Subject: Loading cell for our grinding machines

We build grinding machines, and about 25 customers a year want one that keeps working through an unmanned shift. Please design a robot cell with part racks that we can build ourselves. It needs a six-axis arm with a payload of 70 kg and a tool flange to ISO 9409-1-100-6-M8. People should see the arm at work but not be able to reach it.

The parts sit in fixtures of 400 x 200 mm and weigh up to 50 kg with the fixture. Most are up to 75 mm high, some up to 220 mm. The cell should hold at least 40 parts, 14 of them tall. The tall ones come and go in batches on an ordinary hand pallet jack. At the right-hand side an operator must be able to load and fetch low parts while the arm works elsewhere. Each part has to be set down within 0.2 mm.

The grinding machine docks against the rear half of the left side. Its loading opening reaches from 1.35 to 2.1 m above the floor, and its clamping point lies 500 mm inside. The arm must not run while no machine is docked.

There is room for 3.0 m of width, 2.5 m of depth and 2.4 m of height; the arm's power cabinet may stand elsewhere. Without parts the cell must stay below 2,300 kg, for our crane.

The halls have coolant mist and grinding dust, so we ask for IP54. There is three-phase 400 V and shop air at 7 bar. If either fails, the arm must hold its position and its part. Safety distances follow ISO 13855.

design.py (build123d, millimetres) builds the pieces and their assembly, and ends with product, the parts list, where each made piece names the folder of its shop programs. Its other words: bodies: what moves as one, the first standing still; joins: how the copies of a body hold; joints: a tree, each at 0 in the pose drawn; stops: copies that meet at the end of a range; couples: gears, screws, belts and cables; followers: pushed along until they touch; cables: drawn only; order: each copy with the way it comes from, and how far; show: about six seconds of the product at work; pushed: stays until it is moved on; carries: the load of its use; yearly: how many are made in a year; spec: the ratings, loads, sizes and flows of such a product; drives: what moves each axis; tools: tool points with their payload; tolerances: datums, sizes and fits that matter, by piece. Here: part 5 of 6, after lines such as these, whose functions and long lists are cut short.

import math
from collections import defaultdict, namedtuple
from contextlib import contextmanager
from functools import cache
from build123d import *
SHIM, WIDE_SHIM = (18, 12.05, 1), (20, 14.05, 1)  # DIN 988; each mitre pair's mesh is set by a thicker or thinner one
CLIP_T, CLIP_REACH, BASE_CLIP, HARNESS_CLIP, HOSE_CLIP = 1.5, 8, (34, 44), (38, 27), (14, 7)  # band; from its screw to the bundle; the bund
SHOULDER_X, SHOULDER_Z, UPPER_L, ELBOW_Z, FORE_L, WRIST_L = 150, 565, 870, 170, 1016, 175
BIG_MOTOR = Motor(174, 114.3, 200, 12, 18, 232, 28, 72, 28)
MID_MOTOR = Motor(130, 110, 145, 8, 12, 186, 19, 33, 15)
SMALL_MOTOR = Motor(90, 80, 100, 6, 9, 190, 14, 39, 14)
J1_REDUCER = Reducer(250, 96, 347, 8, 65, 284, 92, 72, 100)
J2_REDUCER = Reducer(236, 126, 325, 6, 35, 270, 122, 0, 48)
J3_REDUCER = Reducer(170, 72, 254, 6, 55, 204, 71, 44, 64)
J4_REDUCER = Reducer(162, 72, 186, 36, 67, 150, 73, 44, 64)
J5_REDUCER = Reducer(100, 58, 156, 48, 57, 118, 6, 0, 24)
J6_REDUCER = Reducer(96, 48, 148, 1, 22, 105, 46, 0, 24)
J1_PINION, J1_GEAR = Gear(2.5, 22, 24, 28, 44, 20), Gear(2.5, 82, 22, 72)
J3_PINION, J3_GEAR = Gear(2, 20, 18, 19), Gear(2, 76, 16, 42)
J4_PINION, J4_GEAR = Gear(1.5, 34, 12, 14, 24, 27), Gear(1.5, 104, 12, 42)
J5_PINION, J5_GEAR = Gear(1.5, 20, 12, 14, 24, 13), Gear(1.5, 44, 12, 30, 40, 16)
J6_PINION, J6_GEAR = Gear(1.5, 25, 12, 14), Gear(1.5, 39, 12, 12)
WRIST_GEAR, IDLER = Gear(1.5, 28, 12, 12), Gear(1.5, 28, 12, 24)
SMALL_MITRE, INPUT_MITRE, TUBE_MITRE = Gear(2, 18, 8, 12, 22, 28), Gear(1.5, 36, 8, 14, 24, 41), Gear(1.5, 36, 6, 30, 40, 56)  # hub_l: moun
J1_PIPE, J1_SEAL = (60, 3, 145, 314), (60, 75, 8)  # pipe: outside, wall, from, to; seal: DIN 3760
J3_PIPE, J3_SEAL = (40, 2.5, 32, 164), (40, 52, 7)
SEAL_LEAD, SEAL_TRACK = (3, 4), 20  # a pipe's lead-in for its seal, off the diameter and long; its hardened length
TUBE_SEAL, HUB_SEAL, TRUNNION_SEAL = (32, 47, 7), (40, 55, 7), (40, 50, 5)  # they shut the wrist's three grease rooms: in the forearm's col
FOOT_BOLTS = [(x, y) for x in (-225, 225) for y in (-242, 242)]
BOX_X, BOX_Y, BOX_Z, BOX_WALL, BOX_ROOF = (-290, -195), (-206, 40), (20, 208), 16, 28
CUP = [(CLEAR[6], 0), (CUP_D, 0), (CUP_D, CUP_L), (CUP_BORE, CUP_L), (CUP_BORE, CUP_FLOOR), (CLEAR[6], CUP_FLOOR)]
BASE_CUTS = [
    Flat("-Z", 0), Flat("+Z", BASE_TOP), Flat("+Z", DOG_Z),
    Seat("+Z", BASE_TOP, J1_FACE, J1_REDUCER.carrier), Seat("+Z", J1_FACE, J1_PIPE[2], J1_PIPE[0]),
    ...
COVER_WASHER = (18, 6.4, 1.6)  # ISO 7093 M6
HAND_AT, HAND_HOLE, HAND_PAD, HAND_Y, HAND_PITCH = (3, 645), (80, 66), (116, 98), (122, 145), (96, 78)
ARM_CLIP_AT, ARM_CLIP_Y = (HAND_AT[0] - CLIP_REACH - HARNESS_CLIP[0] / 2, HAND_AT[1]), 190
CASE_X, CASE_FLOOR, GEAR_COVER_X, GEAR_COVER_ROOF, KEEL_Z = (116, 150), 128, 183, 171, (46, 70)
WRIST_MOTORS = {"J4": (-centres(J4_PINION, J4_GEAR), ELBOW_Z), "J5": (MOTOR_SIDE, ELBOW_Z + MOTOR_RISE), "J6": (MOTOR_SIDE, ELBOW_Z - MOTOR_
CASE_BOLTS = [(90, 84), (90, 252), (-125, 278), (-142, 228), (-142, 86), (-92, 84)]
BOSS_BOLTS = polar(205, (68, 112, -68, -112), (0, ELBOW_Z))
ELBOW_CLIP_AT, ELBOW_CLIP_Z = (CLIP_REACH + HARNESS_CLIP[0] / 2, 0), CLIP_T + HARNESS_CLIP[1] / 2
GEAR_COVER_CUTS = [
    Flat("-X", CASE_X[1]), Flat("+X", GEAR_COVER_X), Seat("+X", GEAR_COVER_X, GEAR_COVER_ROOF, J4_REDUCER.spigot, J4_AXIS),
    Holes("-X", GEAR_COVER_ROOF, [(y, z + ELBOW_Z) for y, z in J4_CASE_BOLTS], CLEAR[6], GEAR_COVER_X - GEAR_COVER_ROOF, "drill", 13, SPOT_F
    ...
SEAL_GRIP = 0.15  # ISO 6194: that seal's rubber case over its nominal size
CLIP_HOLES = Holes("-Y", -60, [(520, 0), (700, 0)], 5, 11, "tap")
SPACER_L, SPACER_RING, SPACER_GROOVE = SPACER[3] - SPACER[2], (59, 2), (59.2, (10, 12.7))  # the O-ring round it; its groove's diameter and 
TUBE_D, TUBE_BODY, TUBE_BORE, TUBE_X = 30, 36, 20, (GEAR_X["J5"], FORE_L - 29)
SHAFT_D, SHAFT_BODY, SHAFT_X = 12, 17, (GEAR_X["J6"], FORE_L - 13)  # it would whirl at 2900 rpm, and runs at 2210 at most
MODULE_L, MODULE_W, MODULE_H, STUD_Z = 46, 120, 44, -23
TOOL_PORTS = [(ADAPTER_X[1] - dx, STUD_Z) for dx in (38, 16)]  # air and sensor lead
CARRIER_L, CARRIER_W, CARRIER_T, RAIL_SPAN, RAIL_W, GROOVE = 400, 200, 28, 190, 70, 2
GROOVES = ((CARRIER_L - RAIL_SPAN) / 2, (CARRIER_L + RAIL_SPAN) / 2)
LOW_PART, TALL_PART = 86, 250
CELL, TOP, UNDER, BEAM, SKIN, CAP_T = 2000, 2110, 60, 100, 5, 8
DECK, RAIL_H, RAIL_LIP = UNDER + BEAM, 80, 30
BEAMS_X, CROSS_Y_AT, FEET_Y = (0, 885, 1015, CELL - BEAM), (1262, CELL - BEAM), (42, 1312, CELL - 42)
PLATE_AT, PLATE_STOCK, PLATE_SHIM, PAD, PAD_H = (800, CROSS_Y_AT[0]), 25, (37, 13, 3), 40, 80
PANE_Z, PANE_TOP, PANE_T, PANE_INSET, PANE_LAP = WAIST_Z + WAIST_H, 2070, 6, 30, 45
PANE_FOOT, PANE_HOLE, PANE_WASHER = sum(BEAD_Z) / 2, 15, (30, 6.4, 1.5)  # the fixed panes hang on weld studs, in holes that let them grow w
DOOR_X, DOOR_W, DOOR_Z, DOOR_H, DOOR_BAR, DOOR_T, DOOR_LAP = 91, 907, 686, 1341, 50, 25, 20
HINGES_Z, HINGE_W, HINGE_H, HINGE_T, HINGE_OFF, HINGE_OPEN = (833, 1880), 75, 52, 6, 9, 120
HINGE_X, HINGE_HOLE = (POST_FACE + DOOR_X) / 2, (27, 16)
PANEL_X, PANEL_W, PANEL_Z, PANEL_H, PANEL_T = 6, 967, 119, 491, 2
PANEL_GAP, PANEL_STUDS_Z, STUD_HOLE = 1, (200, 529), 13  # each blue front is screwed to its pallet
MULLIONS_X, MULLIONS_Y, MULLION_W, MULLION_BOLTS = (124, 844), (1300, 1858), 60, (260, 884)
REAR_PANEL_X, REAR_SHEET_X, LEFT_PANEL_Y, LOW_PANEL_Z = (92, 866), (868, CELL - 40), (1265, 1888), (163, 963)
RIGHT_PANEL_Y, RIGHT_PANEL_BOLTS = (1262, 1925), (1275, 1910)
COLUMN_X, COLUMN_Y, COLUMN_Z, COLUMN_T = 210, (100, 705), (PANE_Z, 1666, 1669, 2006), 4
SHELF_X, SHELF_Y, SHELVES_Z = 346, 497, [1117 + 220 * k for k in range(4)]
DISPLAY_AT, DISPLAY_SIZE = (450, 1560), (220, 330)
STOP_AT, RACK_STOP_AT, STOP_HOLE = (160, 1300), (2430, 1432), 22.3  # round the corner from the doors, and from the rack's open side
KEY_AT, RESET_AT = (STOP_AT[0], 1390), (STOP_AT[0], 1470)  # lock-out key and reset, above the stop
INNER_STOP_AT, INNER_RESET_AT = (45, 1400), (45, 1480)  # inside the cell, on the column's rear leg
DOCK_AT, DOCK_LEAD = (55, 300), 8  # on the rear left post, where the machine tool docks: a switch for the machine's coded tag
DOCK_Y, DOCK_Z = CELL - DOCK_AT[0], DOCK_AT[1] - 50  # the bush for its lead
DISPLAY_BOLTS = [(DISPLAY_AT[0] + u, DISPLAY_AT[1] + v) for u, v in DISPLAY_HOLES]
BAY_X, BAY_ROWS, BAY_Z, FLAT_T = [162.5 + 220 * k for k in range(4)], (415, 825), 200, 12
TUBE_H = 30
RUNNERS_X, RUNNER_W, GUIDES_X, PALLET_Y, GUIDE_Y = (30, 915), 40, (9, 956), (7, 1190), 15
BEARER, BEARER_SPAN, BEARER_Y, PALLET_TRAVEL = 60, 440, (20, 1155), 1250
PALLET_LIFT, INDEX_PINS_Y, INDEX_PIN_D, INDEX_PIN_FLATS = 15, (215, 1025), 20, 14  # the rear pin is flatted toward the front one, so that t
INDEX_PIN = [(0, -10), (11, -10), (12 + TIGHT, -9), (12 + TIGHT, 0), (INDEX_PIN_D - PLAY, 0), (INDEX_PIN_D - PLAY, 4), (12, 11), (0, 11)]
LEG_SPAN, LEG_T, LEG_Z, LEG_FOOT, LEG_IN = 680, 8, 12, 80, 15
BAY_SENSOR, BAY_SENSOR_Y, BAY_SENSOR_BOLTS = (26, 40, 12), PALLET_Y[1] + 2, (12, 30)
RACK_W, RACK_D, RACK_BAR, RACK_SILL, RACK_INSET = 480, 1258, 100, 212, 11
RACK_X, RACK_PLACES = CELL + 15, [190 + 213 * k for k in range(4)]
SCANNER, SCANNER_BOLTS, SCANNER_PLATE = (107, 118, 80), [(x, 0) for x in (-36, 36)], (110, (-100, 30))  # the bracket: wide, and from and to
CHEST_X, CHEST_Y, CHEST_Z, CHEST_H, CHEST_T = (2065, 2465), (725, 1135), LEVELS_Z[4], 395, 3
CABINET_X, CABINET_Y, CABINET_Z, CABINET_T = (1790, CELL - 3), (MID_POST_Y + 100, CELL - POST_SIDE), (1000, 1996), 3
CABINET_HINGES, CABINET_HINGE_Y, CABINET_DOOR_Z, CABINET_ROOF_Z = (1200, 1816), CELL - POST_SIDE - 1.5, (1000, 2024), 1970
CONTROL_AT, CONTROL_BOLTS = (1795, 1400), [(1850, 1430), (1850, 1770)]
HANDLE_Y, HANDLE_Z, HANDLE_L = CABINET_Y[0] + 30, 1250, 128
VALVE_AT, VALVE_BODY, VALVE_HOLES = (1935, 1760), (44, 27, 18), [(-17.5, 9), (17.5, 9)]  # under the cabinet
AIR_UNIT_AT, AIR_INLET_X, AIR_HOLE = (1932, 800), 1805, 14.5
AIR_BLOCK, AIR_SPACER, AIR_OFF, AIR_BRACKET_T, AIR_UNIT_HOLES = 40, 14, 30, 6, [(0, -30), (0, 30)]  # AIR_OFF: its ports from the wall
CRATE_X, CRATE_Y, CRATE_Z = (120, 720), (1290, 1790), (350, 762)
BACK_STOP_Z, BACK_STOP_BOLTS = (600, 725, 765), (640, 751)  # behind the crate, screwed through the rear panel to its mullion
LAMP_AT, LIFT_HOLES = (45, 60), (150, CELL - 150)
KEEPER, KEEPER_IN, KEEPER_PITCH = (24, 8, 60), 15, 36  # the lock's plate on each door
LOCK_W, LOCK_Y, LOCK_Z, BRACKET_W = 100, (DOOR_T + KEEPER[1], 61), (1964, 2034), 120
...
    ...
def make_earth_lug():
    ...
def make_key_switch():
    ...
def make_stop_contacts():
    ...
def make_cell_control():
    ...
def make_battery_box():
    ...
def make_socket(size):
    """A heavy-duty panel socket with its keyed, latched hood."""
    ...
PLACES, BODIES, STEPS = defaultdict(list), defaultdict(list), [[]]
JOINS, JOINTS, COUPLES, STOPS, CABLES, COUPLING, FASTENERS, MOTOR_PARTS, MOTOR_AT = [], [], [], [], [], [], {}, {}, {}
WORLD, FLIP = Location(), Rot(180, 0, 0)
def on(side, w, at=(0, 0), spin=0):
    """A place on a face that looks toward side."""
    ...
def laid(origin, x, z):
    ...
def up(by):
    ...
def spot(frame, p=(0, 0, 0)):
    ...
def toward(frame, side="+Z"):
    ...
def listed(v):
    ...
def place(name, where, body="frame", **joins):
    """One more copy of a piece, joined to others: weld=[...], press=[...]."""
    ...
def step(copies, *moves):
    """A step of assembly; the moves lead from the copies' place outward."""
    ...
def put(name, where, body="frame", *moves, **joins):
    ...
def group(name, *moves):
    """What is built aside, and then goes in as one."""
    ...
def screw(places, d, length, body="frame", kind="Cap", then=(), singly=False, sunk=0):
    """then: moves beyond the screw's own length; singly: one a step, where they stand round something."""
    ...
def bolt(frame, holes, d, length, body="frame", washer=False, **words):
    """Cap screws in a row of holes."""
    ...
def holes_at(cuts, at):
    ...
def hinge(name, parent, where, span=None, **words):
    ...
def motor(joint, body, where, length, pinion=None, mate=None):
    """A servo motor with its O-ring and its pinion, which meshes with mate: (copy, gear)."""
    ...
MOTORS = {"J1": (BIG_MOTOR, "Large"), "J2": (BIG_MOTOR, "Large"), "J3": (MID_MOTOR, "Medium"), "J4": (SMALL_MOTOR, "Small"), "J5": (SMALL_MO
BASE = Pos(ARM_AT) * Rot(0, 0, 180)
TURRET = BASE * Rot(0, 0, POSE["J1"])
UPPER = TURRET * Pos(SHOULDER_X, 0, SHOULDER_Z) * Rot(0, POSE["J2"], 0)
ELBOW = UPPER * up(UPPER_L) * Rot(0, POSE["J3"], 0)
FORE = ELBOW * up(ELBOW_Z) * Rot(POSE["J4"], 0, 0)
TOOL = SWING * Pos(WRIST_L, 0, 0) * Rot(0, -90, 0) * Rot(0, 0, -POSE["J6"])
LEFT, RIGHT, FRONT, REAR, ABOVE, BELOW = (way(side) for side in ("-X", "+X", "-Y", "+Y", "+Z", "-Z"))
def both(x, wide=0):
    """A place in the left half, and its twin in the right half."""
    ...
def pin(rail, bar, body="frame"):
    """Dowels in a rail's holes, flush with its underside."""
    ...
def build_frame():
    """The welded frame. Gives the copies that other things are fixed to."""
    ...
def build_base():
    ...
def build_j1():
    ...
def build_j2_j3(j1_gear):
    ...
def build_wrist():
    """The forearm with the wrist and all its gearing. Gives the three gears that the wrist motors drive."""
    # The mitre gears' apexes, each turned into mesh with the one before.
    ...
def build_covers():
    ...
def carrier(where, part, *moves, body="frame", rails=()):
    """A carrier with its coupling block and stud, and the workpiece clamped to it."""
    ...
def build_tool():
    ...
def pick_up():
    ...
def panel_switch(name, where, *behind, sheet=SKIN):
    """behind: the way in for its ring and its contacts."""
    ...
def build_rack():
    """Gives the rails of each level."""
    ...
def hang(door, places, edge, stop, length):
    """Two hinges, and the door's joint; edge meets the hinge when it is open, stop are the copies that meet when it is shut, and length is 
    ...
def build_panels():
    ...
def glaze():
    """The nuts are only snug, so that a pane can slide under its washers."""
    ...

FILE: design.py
def build_doors():
    """Each pane is bonded to the inside of its frame, so a blow from within presses it on."""
    middle = Pos(CELL / 2, 0, DOOR_Z + DOOR_H / 2)
    for door, hand, high in zip(("left door", "right door"), (WORLD, middle * Rot(0, 180, 0) * middle.inverse()), KEEPERS_Z):
        leaf = hand * Pos(DOOR_X, 0, DOOR_Z)
        with group(door, FRONT * 60):
            stiles = step([place("Hinge stile", leaf, door), place("Lock stile", leaf * Pos(DOOR_W - DOOR_BAR, 0, 0), door)])
            rails = step([place("Door rail", leaf * Pos(DOOR_BAR, 0, z), door, weld=stiles) for z in (0, DOOR_H - DOOR_BAR)], FRONT * 40)
            bed = leaf * on("-Y", DOOR_T + GLAZING_TAPE.t, (DOOR_BAR - DOOR_LAP,) * 2)
            tape = put("Glazing tape", bed, door, REAR * 20, glue=stiles + rails)
            put("Door pane", bed * up(-PANE_T), door, REAR * 20, glue=[tape])
            seat = leaf * Pos(DOOR_W - KEEPER_IN, DOOR_T, high)
            keeper = put("Lock keeper", seat, door, REAR * 20)
            screw([seat * on("+Y", KEEPER[1] - 0.36, (0, z)) for z in (-KEEPER_PITCH / 2, KEEPER_PITCH / 2)], 3, 12, door, "Countersunk")
        hang(door, [hand * Pos(HINGE_X, -HINGE_OFF, z) for z in HINGES_Z], stiles[0], [keeper, "Door lock-1"], 30)


def build_controls(frame):
    floor = CABINET_Z[0] + FLOOR_T
    put("Cell control", Pos(*CONTROL_AT, floor), "frame", ABOVE * 20, RIGHT * 220)
    screw([on("-Z", CABINET_Z[0], at) for at in CONTROL_BOLTS], 6, 12)
    step([place("Socket 10B", on("-Z", CABINET_Z[0], at)) for at in CABINET_SOCKETS], BELOW * 30)
    screw([on("-Z", CABINET_Z[0] - SOCKET_FLANGE, at) for at in CABINET_SOCKET_BOLTS], 4, 8, then=[BELOW * 110, RIGHT * 150])
    valve = laid((*VALVE_AT, CABINET_Z[0]), "-Y", "-Z")
    with group("valve", BELOW * 30, RIGHT * 150):
        put("Valve", valve)
        for name, where in zip(("Valve fitting", "Valve fitting", "Silencer"), [valve * on(ports.side, ports.top, at) for ports in VALVE_CUTS for at in ports.at]):
            put(name, where, "frame", toward(where) * 10)
    screw([valve * Pos(*at, VALVE_BODY[2]) for at in VALVE_HOLES], 3, 25, then=[BELOW * 10, RIGHT * 150])
    unit, inlet = on("+Y", CELL, AIR_UNIT_AT, 180), on("+Y", CELL - SKIN, (AIR_INLET_X, AIR_UNIT_AT[1]))
    with group("air unit", REAR * 30):
        put("Air unit", unit)
        for where in [unit * on(port.side, port.top, port.at[0]) for port in AIR_UNIT_CUTS]:
            put("Valve fitting", where, "frame", toward(where) * 10)
    screw([unit * Pos(*at, AIR_BRACKET_T) for at in AIR_UNIT_HOLES], 5, 10)
    put("Air fitting", inlet, "frame", REAR * 30)
    put("Air fitting nut", inlet * up(-PANEL_T) * FLIP, "frame", FRONT * 150, RIGHT * 250)
    put("Door catch", Pos(*CATCH_AT, floor), "frame", RIGHT * 30)
    screw([Pos(*CATCH_AT, floor + 3) * Pos(*at) for at in CATCH_HOLES], 3, 6)
    with group("cabinet door", RIGHT * 30):
        door = put("Cabinet door", on("+X", CELL - SKIN, (CABINET_DOOR_Y[0], CABINET_DOOR_Z[0])), "cabinet door")
        grip = on("+X", CELL, (HANDLE_Y, HANDLE_Z))
        put("Door handle", grip, "cabinet door", RIGHT * 20)
        screw([grip * on("-Z", -SKIN, at) for at in HANDLE_CUTS[0].at], 5, 12, "cabinet door", "Button")
    hang("cabinet door", [laid((CELL + HINGE_OFF, CABINET_HINGE_Y, z), "-Y", "-Z") for z in CABINET_HINGES], door, [door, frame.cabinet_floor], 12)
    put("Right panel", on("+X", CELL, (RIGHT_PANEL_Y[0], LOW_PANEL_Z[0])), "frame", RIGHT * 30)
    screw([on("+X", CELL + PANEL_T, (y, z)) for y in RIGHT_PANEL_BOLTS for z in MULLION_BOLTS], 4, 6, kind="Button")
    put("Door lock", Pos(CELL / 2, 0, 0), "frame", BELOW * 100)
    screw([on("+Y", LOCK_Y[1] + LOCK_BRACKET.t, at) for at in LOCK_BOLTS], 8, 20, then=[REAR * 100])
    put("Status lamp", Pos(*LAMP_AT, TOP + LAMP_BASE[-1][1]))
    # Rings and contacts go in through the display's window.
    for name, (y, z) in (("Emergency stop", STOP_AT), ("Key switch", KEY_AT), ("Reset button", RESET_AT)):
        panel_switch(name, on("-X", 0, (y, z)), RIGHT * 25, ABOVE * (DISPLAY_AT[1] - z), REAR * (DISPLAY_AT[0] - y), LEFT * 120)
    for name, (x, z) in (("Emergency stop", INNER_STOP_AT), ("Reset button", INNER_RESET_AT)):
        panel_switch(name, on("+Y", COLUMN_Y[1], (x, z)), FRONT * (COLUMN_Y[1] - DISPLAY_AT[0] - 30), ABOVE * (DISPLAY_AT[1] - z), LEFT * 120, sheet=COLUMN_T)
    put("Cable bush", on("-X", 0, (DOCK_Y, DOCK_Z)), "frame", LEFT * 20, press=["Rear left post-1"])
    dock = laid((0, DOCK_Y, DOCK_AT[1]), "-Y", "-X")
    put("Dock switch", dock, "frame", LEFT * 30)
    screw([dock * Pos(0, z, BAY_SENSOR[2]) for z in BAY_SENSOR_BOLTS], 4, 20)
    put("Touch display", on("-X", 0, DISPLAY_AT), "frame", LEFT * 60)
    screw([on("-X", -8, at) for at in DISPLAY_BOLTS], 4, 12)


def set_crate(frame):
    back = laid((MULLIONS_X[0] + BACK_STOP_IN, BACK_STOP_Y, BACK_STOP_Z[0]), "-Y", "-X")
    put("Back stop", back, "frame", FRONT * 30, RIGHT * 300, ABOVE * 500)
    bolt(back, BACK_STOP.holes[0], 4, 10, kind="Button", then=[LEFT * 30])
    crate = put("Crate", Pos(CRATE_X[0], CRATE_Y[0], CRATE_Z[0]), "frame", ABOVE * 450, rests=[frame.stand])
    with group("lid", ABOVE * 100):
        put("Crate lid", Pos(*LID_AT, CRATE_Z[1]) * Rot(0, 0, -90), rests=[crate])
        rim = Pos(LID_AT[0] + LID_RIM_W, LID_AT[1] - LID_RIM_IN, CRATE_Z[1] + LID_T) * Rot(0, 0, 180)
        put("Lid rim", rim)
        bolt(rim, LID_RIM.holes[0], 5, 10, kind="Button")


def pallet(side, body):
    """A loaded pallet with its blue front. Gives the rails of each row."""
    lefts, middle = [both(x, RUNNER_W)[side] for x in RUNNERS_X], both((sum(RUNNERS_X) + RUNNER_W) / 2)[side]
    studs = [on("+Y", -PANEL_GAP, (x + RUNNER_W / 2, z)) for x in lefts for z in PANEL_STUDS_Z]
    under_rails = BAY_Z + GROOVE - TUBE_H
    with group(body, ABOVE * PALLET_LIFT, FRONT * PALLET_TRAVEL):
        runners = step([place("Pallet runner", Pos(x, PALLET_Y[0], DECK), body) for x in lefts])
        rows = [step([place("Pallet rail", Pos(min(lefts), y + hand * g - RAIL_W / 2, under_rails), body, weld=runners) for g in GROOVES]) for y, hand in zip(BAY_ROWS, (-1, 1))]
        step([place("Pallet bearer", Pos(middle + (hand * BEARER_SPAN - BEARER) / 2, BEARER_Y[0], under_rails - BEARER), body, weld=rows[0] + rows[1]) for hand in (-1, 1)], BELOW * 30)
        for y, turn, rails in zip(BAY_ROWS, (-1, 1), rows):
            step([place("Pallet leg", on("+X", middle + (hand * LEG_SPAN - LEG_T) / 2, (y + turn * CARRIER_L / 2, LEG_Z)), body, weld=rails) for hand in (-1, 1)], BELOW * 30)
        step([place("Pallet upright", Pos(x, -PANEL_GAP, DECK), body, weld=[runner]) for x, runner in zip(lefts, runners)], FRONT * 30)
        with group(f"front panel {side + 1}", FRONT * 30):
            sheet = put("Front panel", on("-Y", -PANEL_GAP, (both(PANEL_X, PANEL_W)[side], PANEL_Z)), body)
            step([place("Panel stud", stud, body, weld=[sheet]) for stud in studs], REAR * 20)
        step([place("Cover washer", stud * up(PALLET_UPRIGHT.h), body) for stud in studs], REAR * 20)
        step([place("Panel nut", stud * up(PALLET_UPRIGHT.h + COVER_WASHER[2]), body) for stud in studs], REAR * 20)
        for y, turn, rails in zip(BAY_ROWS, (-90, 90), rows):
            pin(rails[0], PALLET_RAIL, body)
            for x in BAY_X:
                carrier(Pos(both(x)[side], y, BAY_Z) * Rot(0, 0, turn), "Tall workpiece", ABOVE * 50, body=body, rails=rails)
    hinge(body, "frame", Pos(middle, sum(PALLET_Y) / 2, DECK), [0, PALLET_LIFT], type="slide", comes_out=True, lifts_off=True)  # then it rides out on the jack
    STOPS.append({"joint": body, "at": 0, "between": [runners[0], f"Base beam-{3 * side + 1}"]})
    return rows


def load_stores(shelves, levels):
    for z, rails in zip(SHELVES_Z, shelves):
        carrier(Pos(SHELF_X, SHELF_Y, z) * Rot(0, 0, -90), "Low workpiece", ABOVE * 10, RIGHT * 260, REAR * 20, rails=rails)
    for z, rails in levels.items():
        for y in RACK_PLACES[:3 if CHEST_Z <= z < CHEST_Z + CHEST_H else 4]:
            carrier(Pos(RACK_X, y, z - GROOVE), "Low workpiece", ABOVE * 52, *[REAR * 12] * (y == RACK_PLACES[0]), RIGHT * 560, rails=rails)


def build_arm():
    build_base()
    build_j2_j3(build_j1())
    with group("forearm", toward(FORE, "+X") * 60):
        gears = build_wrist()
    bolt(ELBOW, holes_at(GEAR_COVER_CUTS, CASE_BOLTS), 8, 25, "elbow", singly=True)
    bolt(ELBOW, holes_at(GEAR_COVER_CUTS, BOSS_BOLTS), 8, 40, "elbow", singly=True)
    for joint, at in WRIST_MOTORS.items():
        motor(joint, "elbow", ELBOW * on("+X", CASE_X[0], at, 180), 20, *gears[joint])
    build_covers()


Frame = namedtuple("Frame", "shelves stand cabinet_floor")
FRAME = build_frame()
build_panels()
set_crate(FRAME)
with group("arm", ABOVE * 100, FRONT * 500, RIGHT * 400):
    build_arm()
for pair, outward in ((FOOT_BOLTS[:2], [RIGHT * 300]), (FOOT_BOLTS[2:], [LEFT * 80, FRONT * 30, ABOVE * 700])):
    bolt(BASE, holes_at(BASE_CUTS, FOOT_BOLTS)._replace(at=pair), 20, 50, washer=True, then=outward, singly=True)
glaze()
build_tool()
build_controls(FRAME)
load_stores(FRAME.shelves, build_rack())
BAYS = [pallet(side, body) for side, body in enumerate(("left pallet", "right pallet"))]
pick_up()
build_doors()


# ======================================================================== cables

ON_BASE, ON_TURRET, ON_UPPER, ON_ELBOW, ON_FORE, ON_TOOL, ON_CELL = ("frame", BASE), ("turret", TURRET), ("upper arm", UPPER), ("elbow", ELBOW), ("forearm", FORE), ("flange", TOOL), ("frame", WORLD)
PX, NX, PY, NY, PZ, NZ = (1, 0, 0), (-1, 0, 0), (0, 1, 0), (0, -1, 0), (0, 0, 1), (0, 0, -1)
SLANT, ACROSS_SLANT = (0.67, 0, 0.74), (0.74, 0, -0.67)
# The harness, station by station: link, middle, heading, and the way across its flat side.
UP_J1 = [(ON_BASE, (-78, 0, 88), PX, NZ), (ON_BASE, (-52, 0, 88), PX, NZ), (ON_BASE, (0, 0, 140), PZ, PX), (ON_TURRET, (0, 0, 312), PZ, PX)]
TO_ELBOW = [
    (ON_TURRET, (-4, 52, 363), PY, PX), (ON_TURRET, (-12, 130, 363), PY, PX), (ON_TURRET, (-10, 222, 360), PY, PX), (ON_TURRET, (22, 274, 402), SLANT, ACROSS_SLANT), (ON_TURRET, (119, 274, 531), SLANT, ACROSS_SLANT),
    (ON_UPPER, (0, 226, 0), NY, PX), (ON_UPPER, (2, 180, 46), PZ, PX), (ON_UPPER, (8, 179, 180), PZ, PX), (ON_UPPER, (6, 168, 520), PZ, PX),
    (ON_UPPER, (HAND_AT[0], ARM_CLIP_Y - ELBOW_CLIP_Z, HAND_AT[1]), PZ, PX), (ON_UPPER, (0, 206, 770), PZ, PX), (ON_UPPER, (0, 208, 826), PZ, PX),
    (ON_UPPER, (0, 164, UPPER_L), NY, PX), (ON_ELBOW, (0, 30, 0), NY, PX), (ON_ELBOW, (0, -8, 0), NY, PX)]
UNDER_HOOD = [(ON_ELBOW, (0, -40, 4), NY, PX), (ON_ELBOW, (-22, -96, 56), (-0.35, -0.15, 0.92), (0.93, 0, 0.35)), (ON_ELBOW, (-85, -102, 96), NX, PZ)]
POWER_LANES = {"J1": (-7, -15), "J2": (7, -15), "J3": (12.3, 0), "J4": (4.1, 0), "J5": (-4.1, 0), "J6": (-12.3, 0)}
ENCODER_LANES = {"J1": (-17, -10), "J2": (17, -10), "J3": (8.2, 5.9), "J4": (-8.2, -5.9), "J5": (0, 5.9), "J6": (-8.2, 5.9)}
AIR_LANE, SENSOR_LANE = (0, -5.9), (8.2, -5.9)
# From the harness to a plug: for power, and for the encoder.
BRANCHES = {
    "J1": ([(ON_TURRET, (-42, 16, 470), PZ)], [(ON_TURRET, (-64, -4, 505), PZ)]),
    "J2": ([(ON_TURRET, (62, -40, 392), (0.7, -0.7, 0.1)), (ON_TURRET, (125, -150, 408), (0.5, -0.8, 0.3))], [(ON_TURRET, (72, -32, 378), (0.7, -0.7, 0.1)), (ON_TURRET, (152, -180, 420), (0.1, -0.8, 0.6))]),
    "J3": ([(ON_ELBOW, (26, -62, -2), NY)], [(ON_ELBOW, (36, -88, 8), NY)])}


def lane(stations, at):
    return [(link, Vector(p) + Vector(across) * at[0] + Vector(heading).normalized().cross(Vector(across)) * at[1], heading) for link, p, heading, across in stations]


def cable(d, *stations, finish="black rubber"):
    CABLES.append({"d": d, "finish": finish, "through": [[body, listed(spot(frame, p)), listed(toward(frame, Vector(heading).normalized()))] for (body, frame), p, heading in stations]})


def u_turn(link, start, end, apex):
    """The middle of a loop between two points, where it reaches x = apex."""
    a, b = Vector(start), Vector(end)
    return link, (apex, (a.Y + b.Y) / 2, (a.Z + b.Z) / 2), (0, b.Y - a.Y, b.Z - a.Z)


def to_motor(joint, encoder):
    at, (end, facing) = (POWER_LANES, ENCODER_LANES)[encoder][joint], motor_plugs(MOTORS[joint][0])[encoder]
    run = lane(UP_J1 if joint in ("J1", "J2") else UP_J1 + TO_ELBOW, at)
    if joint in BRANCHES:
        run += BRANCHES[joint][encoder]
    else:
        run += lane(UNDER_HOOD, at)
        plug_at = spot(ELBOW.inverse() * MOTOR_AT[joint][1], end)
        run += [u_turn(ON_ELBOW, run[-1][1], plug_at, -130), (ON_ELBOW, (-85, plug_at.Y, plug_at.Z), PX)]
    return [*run, (MOTOR_AT[joint], end, -facing)]


def board_plug(at):
    return Vector(BOX_X[0] + STANDOFF_L + BOARD_T + PLUG_H, BOARD_CORNER[0] + at[0], BOARD_CORNER[1] + at[1])


def to_tool(at, port, side):
    """Under the gear case, along the forearm's far side and in a loop round the wrist."""
    return [*lane(UP_J1 + TO_ELBOW, at), *[(link, Vector(p) + Vector(0, 0, side), heading) for link, p, heading in (
        (ON_ELBOW, (50, -56, -14), PX), (ON_ELBOW, (160, -66, 36), (1, -0.1, 0.5)), *[(ON_FORE, (x, -65, -15), PX) for x, _ in CLIP_HOLES.at], (ON_FORE, (930, -92, -112), (0.7, -0.2, -0.7)))],
        (ON_TOOL, (port[0] - 34, -108, port[1] + side), PX), (ON_TOOL, (port[0], -78, port[1]), PY), (ON_TOOL, (port[0], -MODULE_W / 2 - 4 * (side < 0), port[1]), PY)]


SIGNALS, POWER = [Vector(BOX_X[0] + 12, *at) for at in SOCKETS.values()]
for (joint, at), plug_at in zip(POWER_LANES.items(), map(board_plug, ENCODER_PLUGS)):
    cable(11 if joint in ("J1", "J2") else 8, (ON_BASE, POWER + Vector(0, at[1] + 5, -at[0]), PX), *to_motor(joint, False), finish="orange rubber")
    cable(6, (ON_BASE, plug_at, PX), (ON_BASE, plug_at + Vector(66, 12, -14), (1, 0.4, -0.2)), *to_motor(joint, True), finish="green rubber")
cable(7, (ON_BASE, SIGNALS, PX), u_turn(ON_BASE, SIGNALS, board_plug(SIGNAL_PLUG), -248), (ON_BASE, board_plug(SIGNAL_PLUG), NX), finish="green rubber")
BATTERY_LEAD = Vector(BOX_X[0] - CONNECTOR_PLATE.t, *BATTERY_AT)
cable(3, (ON_BASE, BATTERY_LEAD, PX), u_turn(ON_BASE, BATTERY_LEAD, board_plug(BATTERY_PLUG), -252), (ON_BASE, board_plug(BATTERY_PLUG), NX))
EARTH_LEAD = Vector(BOX_X[0] + EARTH_STACK[1] + 3.5, EARTH_AT[0] - 24, EARTH_AT[1])
cable(4, (ON_BASE, POWER + Vector(0, 45, 0), PX), (ON_BASE, POWER + Vector(18, 62, -4), PY), (ON_BASE, EARTH_LEAD, (-0.6, 1, 0)), finish="yellow rubber")
FRAME_LUG, _, PLATE_LUG, *BASE_LUGS = [("frame", where) for where in PLACES["Earth lug"]]
IN_LUG = (24, 0, 3.5)
cable(4, (PLATE_LUG, IN_LUG, PX), (ON_BASE, (-278, -236, 96), (1, 0, -0.6)), (ON_BASE, (-215, -214, 56), (1, 0, -0.4)), (BASE_LUGS[0], IN_LUG, NX), finish="yellow rubber")
cable(4, (BASE_LUGS[1], IN_LUG, PX), (ON_BASE, (-205, -306, 22), (-1, -0.3, -0.3)), (ON_BASE, (-340, -330, 10), (-1, -0.1, -0.2)), (FRAME_LUG, IN_LUG, NX), finish="yellow rubber")
cable(6, (ON_BASE, (BOX_X[0] + 8, *AIR_PORT), PX), (ON_BASE, (-212, -50, 116), (1, 0.2, -0.4)), *to_tool(AIR_LANE, TOOL_PORTS[0], -3.5))
cable(5, (ON_BASE, SIGNALS + Vector(0, 20, -6), PX), (ON_BASE, (-212, -70, 120), (1, 0.5, -0.3)), *to_tool(SENSOR_LANE, TOOL_PORTS[1], 3.5))

# The cell's leads rise from the cabinet and run inside the top rails.
IN_RAILS = [(ON_CELL, (1860, 1430, CABINET_Z[0] + FLOOR_T + 500), PZ, PX), (ON_CELL, (*CABINET_PORT, 1930), PZ, PX), (ON_CELL, (*CABINET_PORT, 2030), PZ, PX), (ON_CELL, (1950, 1295, 2088), NY, PX),
            (ON_CELL, (1950, 142, 2088), NY, PX), (ON_CELL, (1890, 82, 2088), NX, NY), (ON_CELL, (1160, 82, 2088), NX, NY)]
PAST_LOCK = [(ON_CELL, (900, 82, 2088), NX, NY)]
TO_COLUMN = [*PAST_LOCK, (ON_CELL, (110, 82, 2088), NX, NY), (ON_CELL, (56, 140, 2088), PY, NX), (ON_CELL, (35, 600, 2084), PY, NX), (ON_CELL, (*COLUMN_PORT, 2020), NZ, NX), (ON_CELL, (*COLUMN_PORT, 1950), NZ, NX)]
cable(5, *lane(IN_RAILS, (3, -3)), (ON_CELL, (1090, 50, 2040), (-1, -0.2, -1)), (ON_CELL, ((CELL + LOCK_W) / 2, sum(LOCK_Y) / 2, LOCK_Z[1] - 12), NX))
cable(4, *lane(IN_RAILS + PAST_LOCK, (3, 3)), (ON_CELL, (80, 60, 2074), NX), (ON_CELL, (*LAMP_AT, 2100), PZ), (ON_CELL, (*LAMP_AT, TOP), PZ))
cable(5, *lane(IN_RAILS + TO_COLUMN, (-3, 3)), (ON_CELL, (28, DISPLAY_AT[0] + 60, DISPLAY_AT[1] + DISPLAY_SIZE[1] / 2), NZ))
# One lead runs down inside the column to its five switches, and is looped from one to the next.
cable(7, *lane(IN_RAILS + TO_COLUMN, (-4, -4)), (ON_CELL, (INNER_RESET_AT[0], COLUMN_Y[1] - 35, INNER_RESET_AT[1] + 19), NZ))
cable(6, (ON_CELL, (INNER_RESET_AT[0], COLUMN_Y[1] - 35, INNER_RESET_AT[1] - 19), NZ), (ON_CELL, (INNER_STOP_AT[0], COLUMN_Y[1] - 35, INNER_STOP_AT[1] + 19), NZ))
cable(6, (ON_CELL, (INNER_STOP_AT[0], COLUMN_Y[1] - 35, INNER_STOP_AT[1] - 19), NZ), (ON_CELL, (40, 560, 1240), NY), (ON_CELL, (35, 240, 1230), NY), (ON_CELL, (35, STOP_AT[0], STOP_AT[1] - 19), PZ))
for (y, low), (_, high) in ((STOP_AT, KEY_AT), (KEY_AT, RESET_AT)):
    cable(5, (ON_CELL, (35, y, low + 19), PZ), (ON_CELL, (35, y, high - 19), PZ))
for at, y in zip(CABINET_SOCKETS, (CABINET_SOCKETS[0][1], CONTROL_AT[1] + 370)):
    cable(10, (ON_CELL, (*at, CABINET_Z[0] + 16), PZ), (ON_CELL, (CONTROL_AT[0] + 100, y, CABINET_Z[0] + 70), NX))

# The lead of the rack's stop button shares the roof's gland, and runs under the rack's top.
TO_RACK = [*IN_RAILS[:3], (ON_CELL, (1950, 1250, 2080), NY, PX), (ON_CELL, (1950, 1150, 2030), NZ, PX), (ON_CELL, (2000, 1085, 1985), PX, PZ), (ON_CELL, (2050, 1130, 2040), PZ, NX), (ON_CELL, (2110, 1215, 2085), PX, NZ),
           (ON_CELL, (2360, 1215, 2085), PX, NZ)]
cable(4, *lane(TO_RACK, (0, 8)), (ON_CELL, (2440, 1230, 2010), NZ), (ON_CELL, (2440, 1230, 1600), NZ), (ON_CELL, (RACK_STOP_AT[0], RACK_D - 35, RACK_STOP_AT[1] + 19), NZ))
# The floor's gland takes the leads of the bay sensors, the dock switch, the scanners and the valve, whose hose runs down the wall to the arm's base.
DOWN_WALL = [(ON_CELL, (CONTROL_AT[0] + 100, FLOOR_PORT[1], CABINET_Z[0] + 70), PX, PZ), (ON_CELL, (*FLOOR_PORT, CABINET_Z[0] + 20), NZ, PX), (ON_CELL, (*FLOOR_PORT, CABINET_Z[0] - 40), NZ, PX)]
for k, at in ((1, (-3.5, -6)), (2, (3.5, -6))):
    x, y = BEAMS_X[k] + BEAM / 2, BAY_SENSOR_Y + BAY_SENSOR[1]
    cable(5, *lane(DOWN_WALL, at), (ON_CELL, (1930 + at[0], 1310, 260), NZ), (ON_CELL, (1840, 1262 - 6 * k, DECK + 6), NX), (ON_CELL, (x + 60, 1262 - 6 * k, DECK + 6), NX), (ON_CELL, (x + BAY_SENSOR[0] / 2, y - 5, DECK + 6), NX))
cable(5, *lane(DOWN_WALL, (-7, 0)), (ON_CELL, (1920, 1480, 420), NZ), (ON_CELL, (1920, 1700, 240), (0, 1, -0.3)), (ON_CELL, (1800, 1974, DECK + 6), NX), (ON_CELL, (900, 1974, DECK + 6), NX), (ON_CELL, (160, 1974, DECK + 6), NX),
      (ON_CELL, (70, DOCK_Y + 12, DOCK_Z - 40), (-0.8, -0.2, 1)), (ON_CELL, (12, DOCK_Y, DOCK_Z), NX), (ON_CELL, (-2, DOCK_Y, DOCK_Z), NX), (ON_CELL, (-17, DOCK_Y, DOCK_Z + 15), PZ), (ON_CELL, (-9, DOCK_Y, DOCK_AT[1]), PZ))
# The scanners' leads leave by the right panel's notch, and run under the rack.
TO_SCANNERS = [(ON_CELL, (1945, 1580, 300), (0, 0.3, -1), PX), (ON_CELL, (CELL, 1630, 186), PX, PZ), (ON_CELL, (2045, 1560, 90), (0, -1, -0.8), PX), (ON_CELL, (2045, 1380, 45), NY, PX)]
FRONT_SCANNER, REAR_SCANNER = [("frame", where) for where in PLACES["Safety scanner"]]
SCANNER_PLUG = (SCANNER[0] / 2, -35, 15)
cable(5, *lane(DOWN_WALL, (0, 0)), *lane(TO_SCANNERS, (-4, 0)), (ON_CELL, (2110, 1240, 45), NY), (ON_CELL, (2110, 160, 45), NY), (ON_CELL, (2220, 20, 45), PX), (ON_CELL, (2370, 2, 45), (1, -0.2, 0)), (FRONT_SCANNER, SCANNER_PLUG, NX))
cable(5, *lane(DOWN_WALL, (7, 0)), *lane(TO_SCANNERS, (4, 0)), (ON_CELL, (2130, 1288, 55), PX), (REAR_SCANNER, (-SCANNER_PLUG[0], *SCANNER_PLUG[1:]), PX))
ON_VALVE = ("frame", PLACES["Valve"][0])
cable(4, *lane(DOWN_WALL, (0, 7)), (ON_CELL, (1875, 1510, 930), PY), (ON_CELL, (1875, 1620, 960), PY), (ON_VALVE, VALVE_LEAD, NX))
cable(6, (ON_VALVE, (0, VALVE_BODY[1] / 2 + 4, VALVE_BODY[2] / 2), PY), (ON_VALVE, (0, VALVE_BODY[1] / 2 + 20, VALVE_BODY[2] / 2), PY), (ON_CELL, (1860, VALVE_AT[1], 930), NZ), (ON_CELL, (1860, VALVE_AT[1], 270), NZ),
      (ON_CELL, (1780, 1720, 200), (-1, -0.4, 0)), (ON_CELL, (1560, 1620, 215), (-1, -0.3, 0.3)), (ON_BASE, (BOX_X[0] - 24, *AIR_PORT), PX), (ON_BASE, (BOX_X[0] - 8, *AIR_PORT), PX))
# The supply hose runs from the air unit to the rear wall's fitting, and from there up to the valve.
UNIT_OUT, WALL_FITTING, VALVE_IN = ("frame", PLACES["Valve fitting"][3]), ("frame", PLACES["Air fitting"][1]), ("frame", PLACES["Valve fitting"][1])
cable(6, (UNIT_OUT, (0, 0, 4), PZ), (UNIT_OUT, (0, 0, 20), PZ), (WALL_FITTING, (25, 0, 44), NX), (WALL_FITTING, (0, 0, 19), NZ), (WALL_FITTING, (0, 0, 8), NZ))
cable(6, (WALL_FITTING, (0, 0, -8), NZ), (WALL_FITTING, (0, 0, -30), NZ), (ON_CELL, (1930, 1800, 870), (1, -0.6, 0.8)), (ON_CELL, (1991, VALVE_AT[1] + 8, 967), PZ), (VALVE_IN, (0, 0, 19), NZ), (VALVE_IN, (0, 0, 4), NZ))

if __name__ == "__main__":
    assembly = Compound(children=[
        *[at * make_bar(BASE_BEAM) for at in PLACES["Base beam"]],  # Base beam
        *[at * make_bar(FOOT_PAD) for at in PLACES["Foot pad"]],  # Foot pad
        *[at * make_plate(BEAM_CAP) for at in PLACES["Beam cap"]],  # Beam cap
        *[at * make_bar(CROSS_BEAM) for at in PLACES["Cross beam"]],  # Cross beam
        *[at * make_bar(PLATE_PAD) for at in PLACES["Plate pad"]],  # Plate pad
        *[at * make_turned(*sleeve(*PLATE_SHIM, 0.1)) for at in PLACES["Shim pack"]],  # Shim pack
        *[at * make_plate(ROBOT_PLATE) for at in PLACES["Robot plate"]],  # Robot plate
        *[at * make_channel(CRATE_STAND) for at in PLACES["Crate stand"]],  # Crate stand
        *[at * make_bar(CRATE_STOP) for at in PLACES["Crate stop"]],  # Crate stop
        *[at * make_bar(PALLET_GUIDE) for at in PLACES["Pallet guide"]],  # Pallet guide
        *[at * make_bar(PALLET_STOP) for at in PLACES["Pallet stop"]],  # Pallet stop
        *[at * make_turned(*INDEX_PIN) for at in PLACES["Index pin"]],  # Index pin
        *[at * make_flatted_pin() for at in PLACES["Flatted index pin"]],  # Flatted index pin
        *[at * make_angle(LEFT_POST) for at in PLACES["Front left post"]],  # Front left post
        *[at * make_angle(RIGHT_POST) for at in PLACES["Front right post"]],  # Front right post
        *[at * make_bar(REAR_RIGHT_POST) for at in PLACES["Rear right post"]],  # Rear right post
        *[at * make_bar(REAR_LEFT_POST) for at in PLACES["Rear left post"]],  # Rear left post
        *[at * make_bar(MID_POST) for at in PLACES["Middle post"]],  # Middle post
        *[at * make_plate(CENTRE_POST) for at in PLACES["Centre post"]],  # Centre post
        *[at * make_bar(FRONT_SILL) for at in PLACES["Front sill"]],  # Front sill
        *[at * make_bar(REAR_SILL) for at in PLACES["Rear sill"]],  # Rear sill
        *[at * make_bar(LEFT_SILL) for at in PLACES["Left sill"]],  # Left sill
        *[at * make_bar(MULLION) for at in PLACES["Mullion"]],  # Mullion
        *[at * make_bar(GLAZING_BAR) for at in PLACES["Glazing bar"]],  # Glazing bar
        *[at * make_plate(REAR_SHEET) for at in PLACES["Rear sheet"]],  # Rear sheet
        *[at * make_plate(COLUMN_BACK) for at in PLACES["Column back"]],  # Column back
        *[at * make_channel(LOWER_COLUMN) for at in PLACES["Lower column"]],  # Lower column
        *[at * make_channel(UPPER_COLUMN) for at in PLACES["Upper column"]],  # Upper column
        *[at * make_plate(COLUMN_BULKHEAD) for at in PLACES["Column bulkhead"]],  # Column bulkhead
        *[at * make_plate(COLUMN_LID) for at in PLACES["Column lid"]],  # Column lid
        *[at * make_bar(SHELF_ARM) for at in PLACES["Shelf arm"]],  # Shelf arm
        *[at * make_turned(*sleeve(8, 0, 20)) for at in PLACES["Dowel 8x20"]],  # Dowel 8x20
        *[at * make_channel(CABINET_SHELL) for at in PLACES["Cabinet shell"]],  # Cabinet shell
        *[at * make_channel(CABINET_HEAD) for at in PLACES["Cabinet head"]],  # Cabinet head
        *[at * make_plate(CABINET_FLOOR) for at in PLACES["Cabinet floor"]],  # Cabinet floor
        *[at * make_plate(CABINET_ROOF) for at in PLACES["Cabinet roof"]],  # Cabinet roof
        *[at * make_plate(CABINET_RIM) for at in PLACES["Cabinet rim"]],  # Cabinet rim
        *[at * make_channel(END_RAIL) for at in PLACES["End rail"]],  # End rail
        *[at * make_channel(RIGHT_RAIL) for at in PLACES["Right rail"]],  # Right rail
        *[at * make_channel(LEFT_RAIL) for at in PLACES["Left rail"]],  # Left rail
        *[at * make_plate(LOCK_BRACKET) for at in PLACES["Lock bracket"]],  # Lock bracket
        *[at * make_turned(*LAMP_BASE) for at in PLACES["Lamp base"]],  # Lamp base
        *[at * make_turned(*GLAND) for at in PLACES["Cable gland"]],  # Cable gland
        *[at * make_nut(32, 36, 6) for at in PLACES["Gland nut"]],  # Gland nut
        *[at * make_turned(*CABLE_BUSH) for at in PLACES["Cable bush"]],  # Cable bush
        *[at * make_turned(*sleeve(12, 0, 40)) for at in PLACES["Dowel 12x40"]],  # Dowel 12x40
        *[at * make_bay_sensor() for at in PLACES["Bay sensor"]],  # Bay sensor
        *[at * make_bay_sensor() for at in PLACES["Dock switch"]],  # Dock switch
        *[at * make_floor_bracket() for at in PLACES["Floor bracket"]],  # Floor bracket
        *[at * make_turned(*FOOT) for at in PLACES["Foot"]],  # Foot
        *[at * make_nut(*FOOT_NUT) for at in PLACES["Foot nut"]],  # Foot nut
        *[at * make_plate(REAR_PANEL) for at in PLACES["Rear panel"]],  # Rear panel
        *[at * make_turned(*WASHER) for at in PLACES["Panel washer"]],  # Panel washer
        *[at * make_plate(LEFT_PANEL) for at in PLACES["Left panel"]],  # Left panel
        *[at * make_plate(FRONT_PANEL) for at in PLACES["Front panel"]],  # Front panel
        *[at * make_turned(*PANEL_STUD) for at in PLACES["Panel stud"]],  # Panel stud
        *[at * make_nut(6, 10, 5.2) for at in PLACES["Panel nut"]],  # Panel nut
        *[at * make_crate() for at in PLACES["Crate"]],  # Crate
        *[at * make_angle(CRATE_LID) for at in PLACES["Crate lid"]],  # Crate lid
        *[at * make_bar(LID_RIM) for at in PLACES["Lid rim"]],  # Lid rim
        *[at * make_angle(BACK_STOP) for at in PLACES["Back stop"]],  # Back stop
        *[at * make_plate(PALLET_RUNNER) for at in PLACES["Pallet runner"]],  # Pallet runner
        *[at * make_bar(PALLET_RAIL) for at in PLACES["Pallet rail"]],  # Pallet rail
        *[at * make_bar(PALLET_BEARER) for at in PLACES["Pallet bearer"]],  # Pallet bearer
        *[at * make_plate(PALLET_LEG) for at in PLACES["Pallet leg"]],  # Pallet leg
        *[at * make_bar(PALLET_UPRIGHT) for at in PLACES["Pallet upright"]],  # Pallet upright
        *[at * make_turned(*sleeve(8, 0, 40)) for at in PLACES["Dowel 8x40"]],  # Dowel 8x40
        *[at * make_base() for at in PLACES["Base"]],  # Base
        *[at * make_clip(*BASE_CLIP) for at in PLACES["Base clip"]],  # Base clip
        *[at * make_turned(*CUP) for at in PLACES["Crush cup"]],  # Crush cup
        *[at * make_plate(STOP_DOG) for at in PLACES["Stop dog"]],  # Stop dog
        *[at * make_shoulder_screw() for at in PLACES["Shoulder screw"]],  # Shoulder screw
        *[at * make_plate(CONNECTOR_PLATE) for at in PLACES["Connector plate"]],  # Connector plate
        *[at * make_earth_lug() for at in PLACES["Earth lug"]],  # Earth lug
        *[at * make_turned(*sleeve(*TOOTHED_WASHER, 0.1)) for at in PLACES["Toothed washer"]],  # Toothed washer
        *[at * make_standoff() for at in PLACES["Standoff"]],  # Standoff
        *[at * make_board() for at in PLACES["Encoder board"]],  # Encoder board
        *[at * make_socket("10B") for at in PLACES["Socket 10B"]],  # Socket 10B
        *[at * make_socket("24B") for at in PLACES["Socket 24B"]],  # Socket 24B
        *[at * make_battery_box() for at in PLACES["Battery box"]],  # Battery box
        *[at * make_turned(*AIR_FITTING) for at in PLACES["Air fitting"]],  # Air fitting
        *[at * make_nut(14, 21, 7) for at in PLACES["Air fitting nut"]],  # Air fitting nut
        *[at * make_turned(*pipe_profile(J1_PIPE, SEAL_LEAD)) for at in PLACES["J1 cable pipe"]],  # J1 cable pipe
        *[at * make_reducer_carrier(J1_REDUCER) for at in PLACES["J1 reducer carrier"]],  # J1 reducer carrier
        *[at * make_reducer_case(J1_REDUCER) for at in PLACES["J1 reducer case"]],  # J1 reducer case
        *[at * make_reducer_input(J1_REDUCER) for at in PLACES["J1 reducer input"]],  # J1 reducer input
        *[at * make_gear(J1_GEAR) for at in PLACES["J1 centre gear"]],  # J1 centre gear
        *[at * make_turret() for at in PLACES["Turret"]],  # Turret
        *[at * make_turned(*HEEL) for at in PLACES["Heel pin"]],  # Heel pin
        *[at * make_lip_seal(*J1_SEAL) for at in PLACES["J1 lip seal"]],  # J1 lip seal
        *[at * make_nipple() for at in PLACES["Grease nipple"]],  # Grease nipple
        *[at * make_turned(*GREASE_PLUG) for at in PLACES["Grease plug"]],  # Grease plug
        *[at * make_upper_arm() for at in PLACES["Upper arm"]],  # Upper arm
        *[at * make_plate(HAND_COVER) for at in PLACES["Hand hole cover"]],  # Hand hole cover
        *[at * make_reducer_carrier(J2_REDUCER) for at in PLACES["J2 reducer carrier"]],  # J2 reducer carrier
        *[at * make_reducer_case(J2_REDUCER) for at in PLACES["J2 reducer case"]],  # J2 reducer case
        *[at * make_reducer_input(J2_REDUCER) for at in PLACES["J2 reducer input"]],  # J2 reducer input
        *[at * make_turned(*pipe_profile(J3_PIPE, SEAL_LEAD)) for at in PLACES["J3 cable pipe"]],  # J3 cable pipe
        *[at * make_reducer_carrier(J3_REDUCER) for at in PLACES["J3 reducer carrier"]],  # J3 reducer carrier
        *[at * make_reducer_case(J3_REDUCER) for at in PLACES["J3 reducer case"]],  # J3 reducer case
        *[at * make_reducer_input(J3_REDUCER) for at in PLACES["J3 reducer input"]],  # J3 reducer input
        *[at * make_gear(J3_GEAR) for at in PLACES["J3 centre gear"]],  # J3 centre gear
        *[at * make_stator(BIG_MOTOR) for at in PLACES["Large motor stator"]],  # Large motor stator
        *[at * make_rotor(BIG_MOTOR) for at in PLACES["Large motor rotor"]],  # Large motor rotor
        *[at * make_brake(BIG_MOTOR) for at in PLACES["Large motor brake"]],  # Large motor brake
        *[at * make_encoder(BIG_MOTOR) for at in PLACES["Large motor encoder"]],  # Large motor encoder
        *[at * make_o_ring(*motor_seal(BIG_MOTOR)) for at in PLACES["Large motor O-ring"]],  # Large motor O-ring
        *[at * make_gear(J1_PINION) for at in PLACES["J1 pinion"]],  # J1 pinion
        *[at * make_elbow() for at in PLACES["Elbow housing"]],  # Elbow housing
        *[at * make_lip_seal(*J3_SEAL) for at in PLACES["J3 lip seal"]],  # J3 lip seal
        *[at * make_stator(MID_MOTOR) for at in PLACES["Medium motor stator"]],  # Medium motor stator
        *[at * make_rotor(MID_MOTOR) for at in PLACES["Medium motor rotor"]],  # Medium motor rotor
        *[at * make_brake(MID_MOTOR) for at in PLACES["Medium motor brake"]],  # Medium motor brake
        *[at * make_encoder(MID_MOTOR) for at in PLACES["Medium motor encoder"]],  # Medium motor encoder
        *[at * make_o_ring(*motor_seal(MID_MOTOR)) for at in PLACES["Medium motor O-ring"]],  # Medium motor O-ring
        *[at * make_gear(J3_PINION) for at in PLACES["J3 pinion"]],  # J3 pinion
        *[at * make_wrist_body() for at in PLACES["Wrist body"]],  # Wrist body
        *[at * make_drive_tube() for at in PLACES["Drive tube"]],  # Drive tube
        *[at * make_bearing_ring("6801", False) for at in PLACES["Bearing 6801 inner"]],  # Bearing 6801 inner
        *[at * make_bearing_ring("6801", True) for at in PLACES["Bearing 6801 outer"]],  # Bearing 6801 outer
        *[at * make_key(TUBE_D) for at in PLACES["Key 8x20"]],  # Key 8x20
        *[at * make_mitre(TUBE_MITRE) for at in PLACES["Tube mitre gear"]],  # Tube mitre gear
        *[at * make_bearing_ring("6908", False) for at in PLACES["Bearing 6908 inner"]],  # Bearing 6908 inner
        *[at * make_bearing_ring("6908", True) for at in PLACES["Bearing 6908 outer"]],  # Bearing 6908 outer
        *[at * make_inner_shaft() for at in PLACES["Inner shaft"]],  # Inner shaft
        *[at * make_turned(*sleeve(*SHIM, 0.1)) for at in PLACES["Shim"]],  # Shim
        *[at * make_key(SHAFT_D) for at in PLACES["Key 4x10"]],  # Key 4x10
        *[at * make_mitre(SMALL_MITRE) for at in PLACES["Small mitre gear"]],  # Small mitre gear
        *[at * make_spacer() for at in PLACES["Bearing spacer"]],  # Bearing spacer
        *[at * make_lip_seal(*HUB_SEAL) for at in PLACES["Hub lip seal"]],  # Hub lip seal
        *[at * make_o_ring(*SPACER_RING) for at in PLACES["Spacer O-ring"]],  # Spacer O-ring
        *[at * make_forearm() for at in PLACES["Forearm"]],  # Forearm
        *[at * make_swing_housing() for at in PLACES["Swing housing"]],  # Swing housing
        *[at * make_trunnion() for at in PLACES["Trunnion cartridge"]],  # Trunnion cartridge

        *[at * make_lip_seal(*TRUNNION_SEAL) for at in PLACES["Trunnion lip seal"]],  # Trunnion lip seal
        *[at * make_cartridge() for at in PLACES["Bearing cartridge"]],  # Bearing cartridge
        *[at * make_bearing_ring("6001", False) for at in PLACES["Bearing 6001 inner"]],  # Bearing 6001 inner
        *[at * make_bearing_ring("6001", True) for at in PLACES["Bearing 6001 outer"]],  # Bearing 6001 outer
        *[at * make_cross_shaft() for at in PLACES["Cross shaft"]],  # Cross shaft
        *[at * make_reducer_carrier(J5_REDUCER) for at in PLACES["J5 reducer carrier"]],  # J5 reducer carrier
        *[at * make_reducer_case(J5_REDUCER) for at in PLACES["J5 reducer case"]],  # J5 reducer case
        *[at * make_reducer_input(J5_REDUCER) for at in PLACES["J5 reducer input"]],  # J5 reducer input
        *[at * make_turned(*sleeve(*WIDE_SHIM, 0.1)) for at in PLACES["Wide shim"]],  # Wide shim
        *[at * make_key(INPUT_MITRE.bore) for at in PLACES["Key 5x16"]],  # Key 5x16
        *[at * make_mitre(INPUT_MITRE) for at in PLACES["Input mitre gear"]],  # Input mitre gear
        *[at * make_j5_cap() for at in PLACES["J5 cap"]],  # J5 cap
        *[at * make_gear(WRIST_GEAR) for at in PLACES["Wrist gear"]],  # Wrist gear
        *[at * make_idler_pin() for at in PLACES["Idler pin"]],  # Idler pin
        *[at * make_gear(IDLER) for at in PLACES["Idler"]],  # Idler
        *[at * make_side_cover() for at in PLACES["Side cover"]],  # Side cover
        *[at * make_reducer_carrier(J6_REDUCER) for at in PLACES["J6 reducer carrier"]],  # J6 reducer carrier
        *[at * make_reducer_case(J6_REDUCER) for at in PLACES["J6 reducer case"]],  # J6 reducer case
        *[at * make_reducer_input(J6_REDUCER) for at in PLACES["J6 reducer input"]],  # J6 reducer input
        *[at * make_tool_flange() for at in PLACES["Tool flange"]],  # Tool flange
        *[at * make_diamond_pin(6) for at in PLACES["Diamond pin 6x20"]],  # Diamond pin 6x20
        *[at * make_diamond_pin(8) for at in PLACES["Diamond pin 8x20"]],  # Diamond pin 8x20
        *[at * make_bearing_ring("6807", False) for at in PLACES["Bearing 6807 inner"]],  # Bearing 6807 inner
        *[at * make_bearing_ring("6807", True) for at in PLACES["Bearing 6807 outer"]],  # Bearing 6807 outer
        *[at * make_lip_seal(*TUBE_SEAL, SEAL_GRIP) for at in PLACES["Tube lip seal"]],  # Tube lip seal
        *[at * make_reducer_carrier(J4_REDUCER) for at in PLACES["J4 reducer carrier"]],  # J4 reducer carrier
        *[at * make_reducer_case(J4_REDUCER) for at in PLACES["J4 reducer case"]],  # J4 reducer case
        *[at * make_reducer_input(J4_REDUCER) for at in PLACES["J4 reducer input"]],  # J4 reducer input
        *[at * make_gear_cover() for at in PLACES["Gear cover"]],  # Gear cover
        *[at * make_gear(J4_GEAR) for at in PLACES["J4 centre gear"]],  # J4 centre gear
        *[at * make_gear(J5_GEAR) for at in PLACES["J5 gear"]],  # J5 gear
        *[at * make_gear(J6_GEAR) for at in PLACES["J6 gear"]],  # J6 gear
        *[at * make_stator(SMALL_MOTOR) for at in PLACES["Small motor stator"]],  # Small motor stator
        *[at * make_rotor(SMALL_MOTOR) for at in PLACES["Small motor rotor"]],  # Small motor rotor
        *[at * make_brake(SMALL_MOTOR) for at in PLACES["Small motor brake"]],  # Small motor brake
        *[at * make_encoder(SMALL_MOTOR) for at in PLACES["Small motor encoder"]],  # Small motor encoder
        *[at * make_o_ring(*motor_seal(SMALL_MOTOR)) for at in PLACES["Small motor O-ring"]],  # Small motor O-ring
        *[at * make_gear(J4_PINION) for at in PLACES["J4 pinion"]],  # J4 pinion
        *[at * make_gear(J5_PINION) for at in PLACES["J5 pinion"]],  # J5 pinion
        *[at * make_gear(J6_PINION) for at in PLACES["J6 pinion"]],  # J6 pinion
        *[at * make_clip(*HARNESS_CLIP) for at in PLACES["Harness clip"]],  # Harness clip
        *[at * make_clip(*HOSE_CLIP) for at in PLACES["Hose clip"]],  # Hose clip
        *[at * make_cable_arm() for at in PLACES["Cable arm"]],  # Cable arm
        *[at * make_turret_cover() for at in PLACES["Turret cover"]],  # Turret cover
        *[at * make_turned(*sleeve(*COVER_WASHER, 0.2)) for at in PLACES["Cover washer"]],  # Cover washer
        *[at * make_elbow_cover() for at in PLACES["Elbow cover"]],  # Elbow cover
        *[at * make_plate(REAR_PANE) for at in PLACES["Rear pane"]],  # Rear pane
        *[at * make_plate(LEFT_PANE) for at in PLACES["Left pane"]],  # Left pane
        *[at * make_plate(LOWER_PANE) for at in PLACES["Lower pane"]],  # Lower pane
        *[at * make_plate(ORANGE_PANE) for at in PLACES["Orange pane"]],  # Orange pane
        *[at * make_turned(*sleeve(*PANE_WASHER, 0.2)) for at in PLACES["Pane washer"]],  # Pane washer
        *[at * make_lock_nut() for at in PLACES["Pane nut"]],  # Pane nut
        *[at * make_adapter() for at in PLACES["Tool adapter"]],  # Tool adapter
        *[at * make_coupling_module() for at in PLACES["Coupling module"]],  # Coupling module
        *[at * make_coupling_slide() for at in PLACES["Coupling slide"]],  # Coupling slide
        *[at * make_turned(*TOOL_FITTING) for at in PLACES["Tool fitting"]],  # Tool fitting
        *[at * make_valve() for at in PLACES["Valve"]],  # Valve
        *[at * make_air_unit() for at in PLACES["Air unit"]],  # Air unit
        *[at * make_turned(*VALVE_FITTING) for at in PLACES["Valve fitting"]],  # Valve fitting
        *[at * make_turned(*SILENCER) for at in PLACES["Silencer"]],  # Silencer
        *[at * make_cell_control() for at in PLACES["Cell control"]],  # Cell control
        *[at * make_catch() for at in PLACES["Door catch"]],  # Door catch
        *[at * make_plate(CABINET_DOOR) for at in PLACES["Cabinet door"]],  # Cabinet door
        *[at * make_handle() for at in PLACES["Door handle"]],  # Door handle
        *[at * make_hinge_leaf(True) for at in PLACES["Hinge fixed leaf"]],  # Hinge fixed leaf
        *[at * make_hinge_leaf(False) for at in PLACES["Hinge moving leaf"]],  # Hinge moving leaf
        *[at * make_plate(RIGHT_PANEL) for at in PLACES["Right panel"]],  # Right panel
        *[at * make_door_lock() for at in PLACES["Door lock"]],  # Door lock
        *[at * make_turned(*LAMP) for at in PLACES["Status lamp"]],  # Status lamp
        *[at * make_turned(*STOP_BUTTON) for at in PLACES["Emergency stop"]],  # Emergency stop
        *[at * make_turned(*STOP_RING) for at in PLACES["Emergency stop ring"]],  # Emergency stop ring
        *[at * make_stop_contacts() for at in PLACES["Emergency stop contacts"]],  # Emergency stop contacts
        *[at * make_key_switch() for at in PLACES["Key switch"]],  # Key switch
        *[at * make_turned(*STOP_RING) for at in PLACES["Key switch ring"]],  # Key switch ring
        *[at * make_stop_contacts() for at in PLACES["Key switch contacts"]],  # Key switch contacts
        *[at * make_turned(*PUSH_BUTTON) for at in PLACES["Reset button"]],  # Reset button
        *[at * make_turned(*STOP_RING) for at in PLACES["Reset button ring"]],  # Reset button ring
        *[at * make_stop_contacts() for at in PLACES["Reset button contacts"]],  # Reset button contacts
        *[at * make_display() for at in PLACES["Touch display"]],  # Touch display
        *[at * make_channel(RACK_FRONT) for at in PLACES["Rack front"]],  # Rack front
        *[at * make_channel(RACK_REAR) for at in PLACES["Rack rear"]],  # Rack rear
        *[at * make_bar(RACK_FOOT) for at in PLACES["Rack foot"]],  # Rack foot
        *[at * make_plate(LEVEL_PLATE) for at in PLACES["Level plate"]],  # Level plate
        *[at * make_bar(RACK_RAIL) for at in PLACES["Rack rail"]],  # Rack rail
        *[at * make_channel(CHEST_HOOD) for at in PLACES["Chest hood"]],  # Chest hood
        *[at * make_plate(CHEST_END) for at in PLACES["Chest end"]],  # Chest end
        *[at * make_bar(SHORT_RAIL) for at in PLACES["Short rail"]],  # Short rail
        *[at * make_bar(RACK_BAND) for at in PLACES["Rack band"]],  # Rack band
        *[at * make_plate(RACK_TOP) for at in PLACES["Rack top"]],  # Rack top
        *[at * make_plate(SCANNER_BRACKET) for at in PLACES["Scanner bracket"]],  # Scanner bracket
        *[at * make_scanner() for at in PLACES["Safety scanner"]],  # Safety scanner
        *[at * make_carrier() for at in PLACES["Carrier"]],  # Carrier
        *[at * make_coupling_block() for at in PLACES["Coupling block"]],  # Coupling block
        *[at * make_coupling_stud() for at in PLACES["Coupling stud"]],  # Coupling stud
        *[at * make_workpiece(TALL_PART) for at in PLACES["Tall workpiece"]],  # Tall workpiece
        *[at * make_workpiece(LOW_PART) for at in PLACES["Low workpiece"]],  # Low workpiece
        *[at * make_t_nut() for at in PLACES["T-slot nut"]],  # T-slot nut
        *[at * make_bar(HINGE_STILE) for at in PLACES["Hinge stile"]],  # Hinge stile
        *[at * make_bar(LOCK_STILE) for at in PLACES["Lock stile"]],  # Lock stile
        *[at * make_bar(DOOR_RAIL) for at in PLACES["Door rail"]],  # Door rail
        *[at * make_plate(GLAZING_TAPE) for at in PLACES["Glazing tape"]],  # Glazing tape
        *[at * make_plate(DOOR_PANE) for at in PLACES["Door pane"]],  # Door pane
        *[at * make_keeper() for at in PLACES["Lock keeper"]],  # Lock keeper
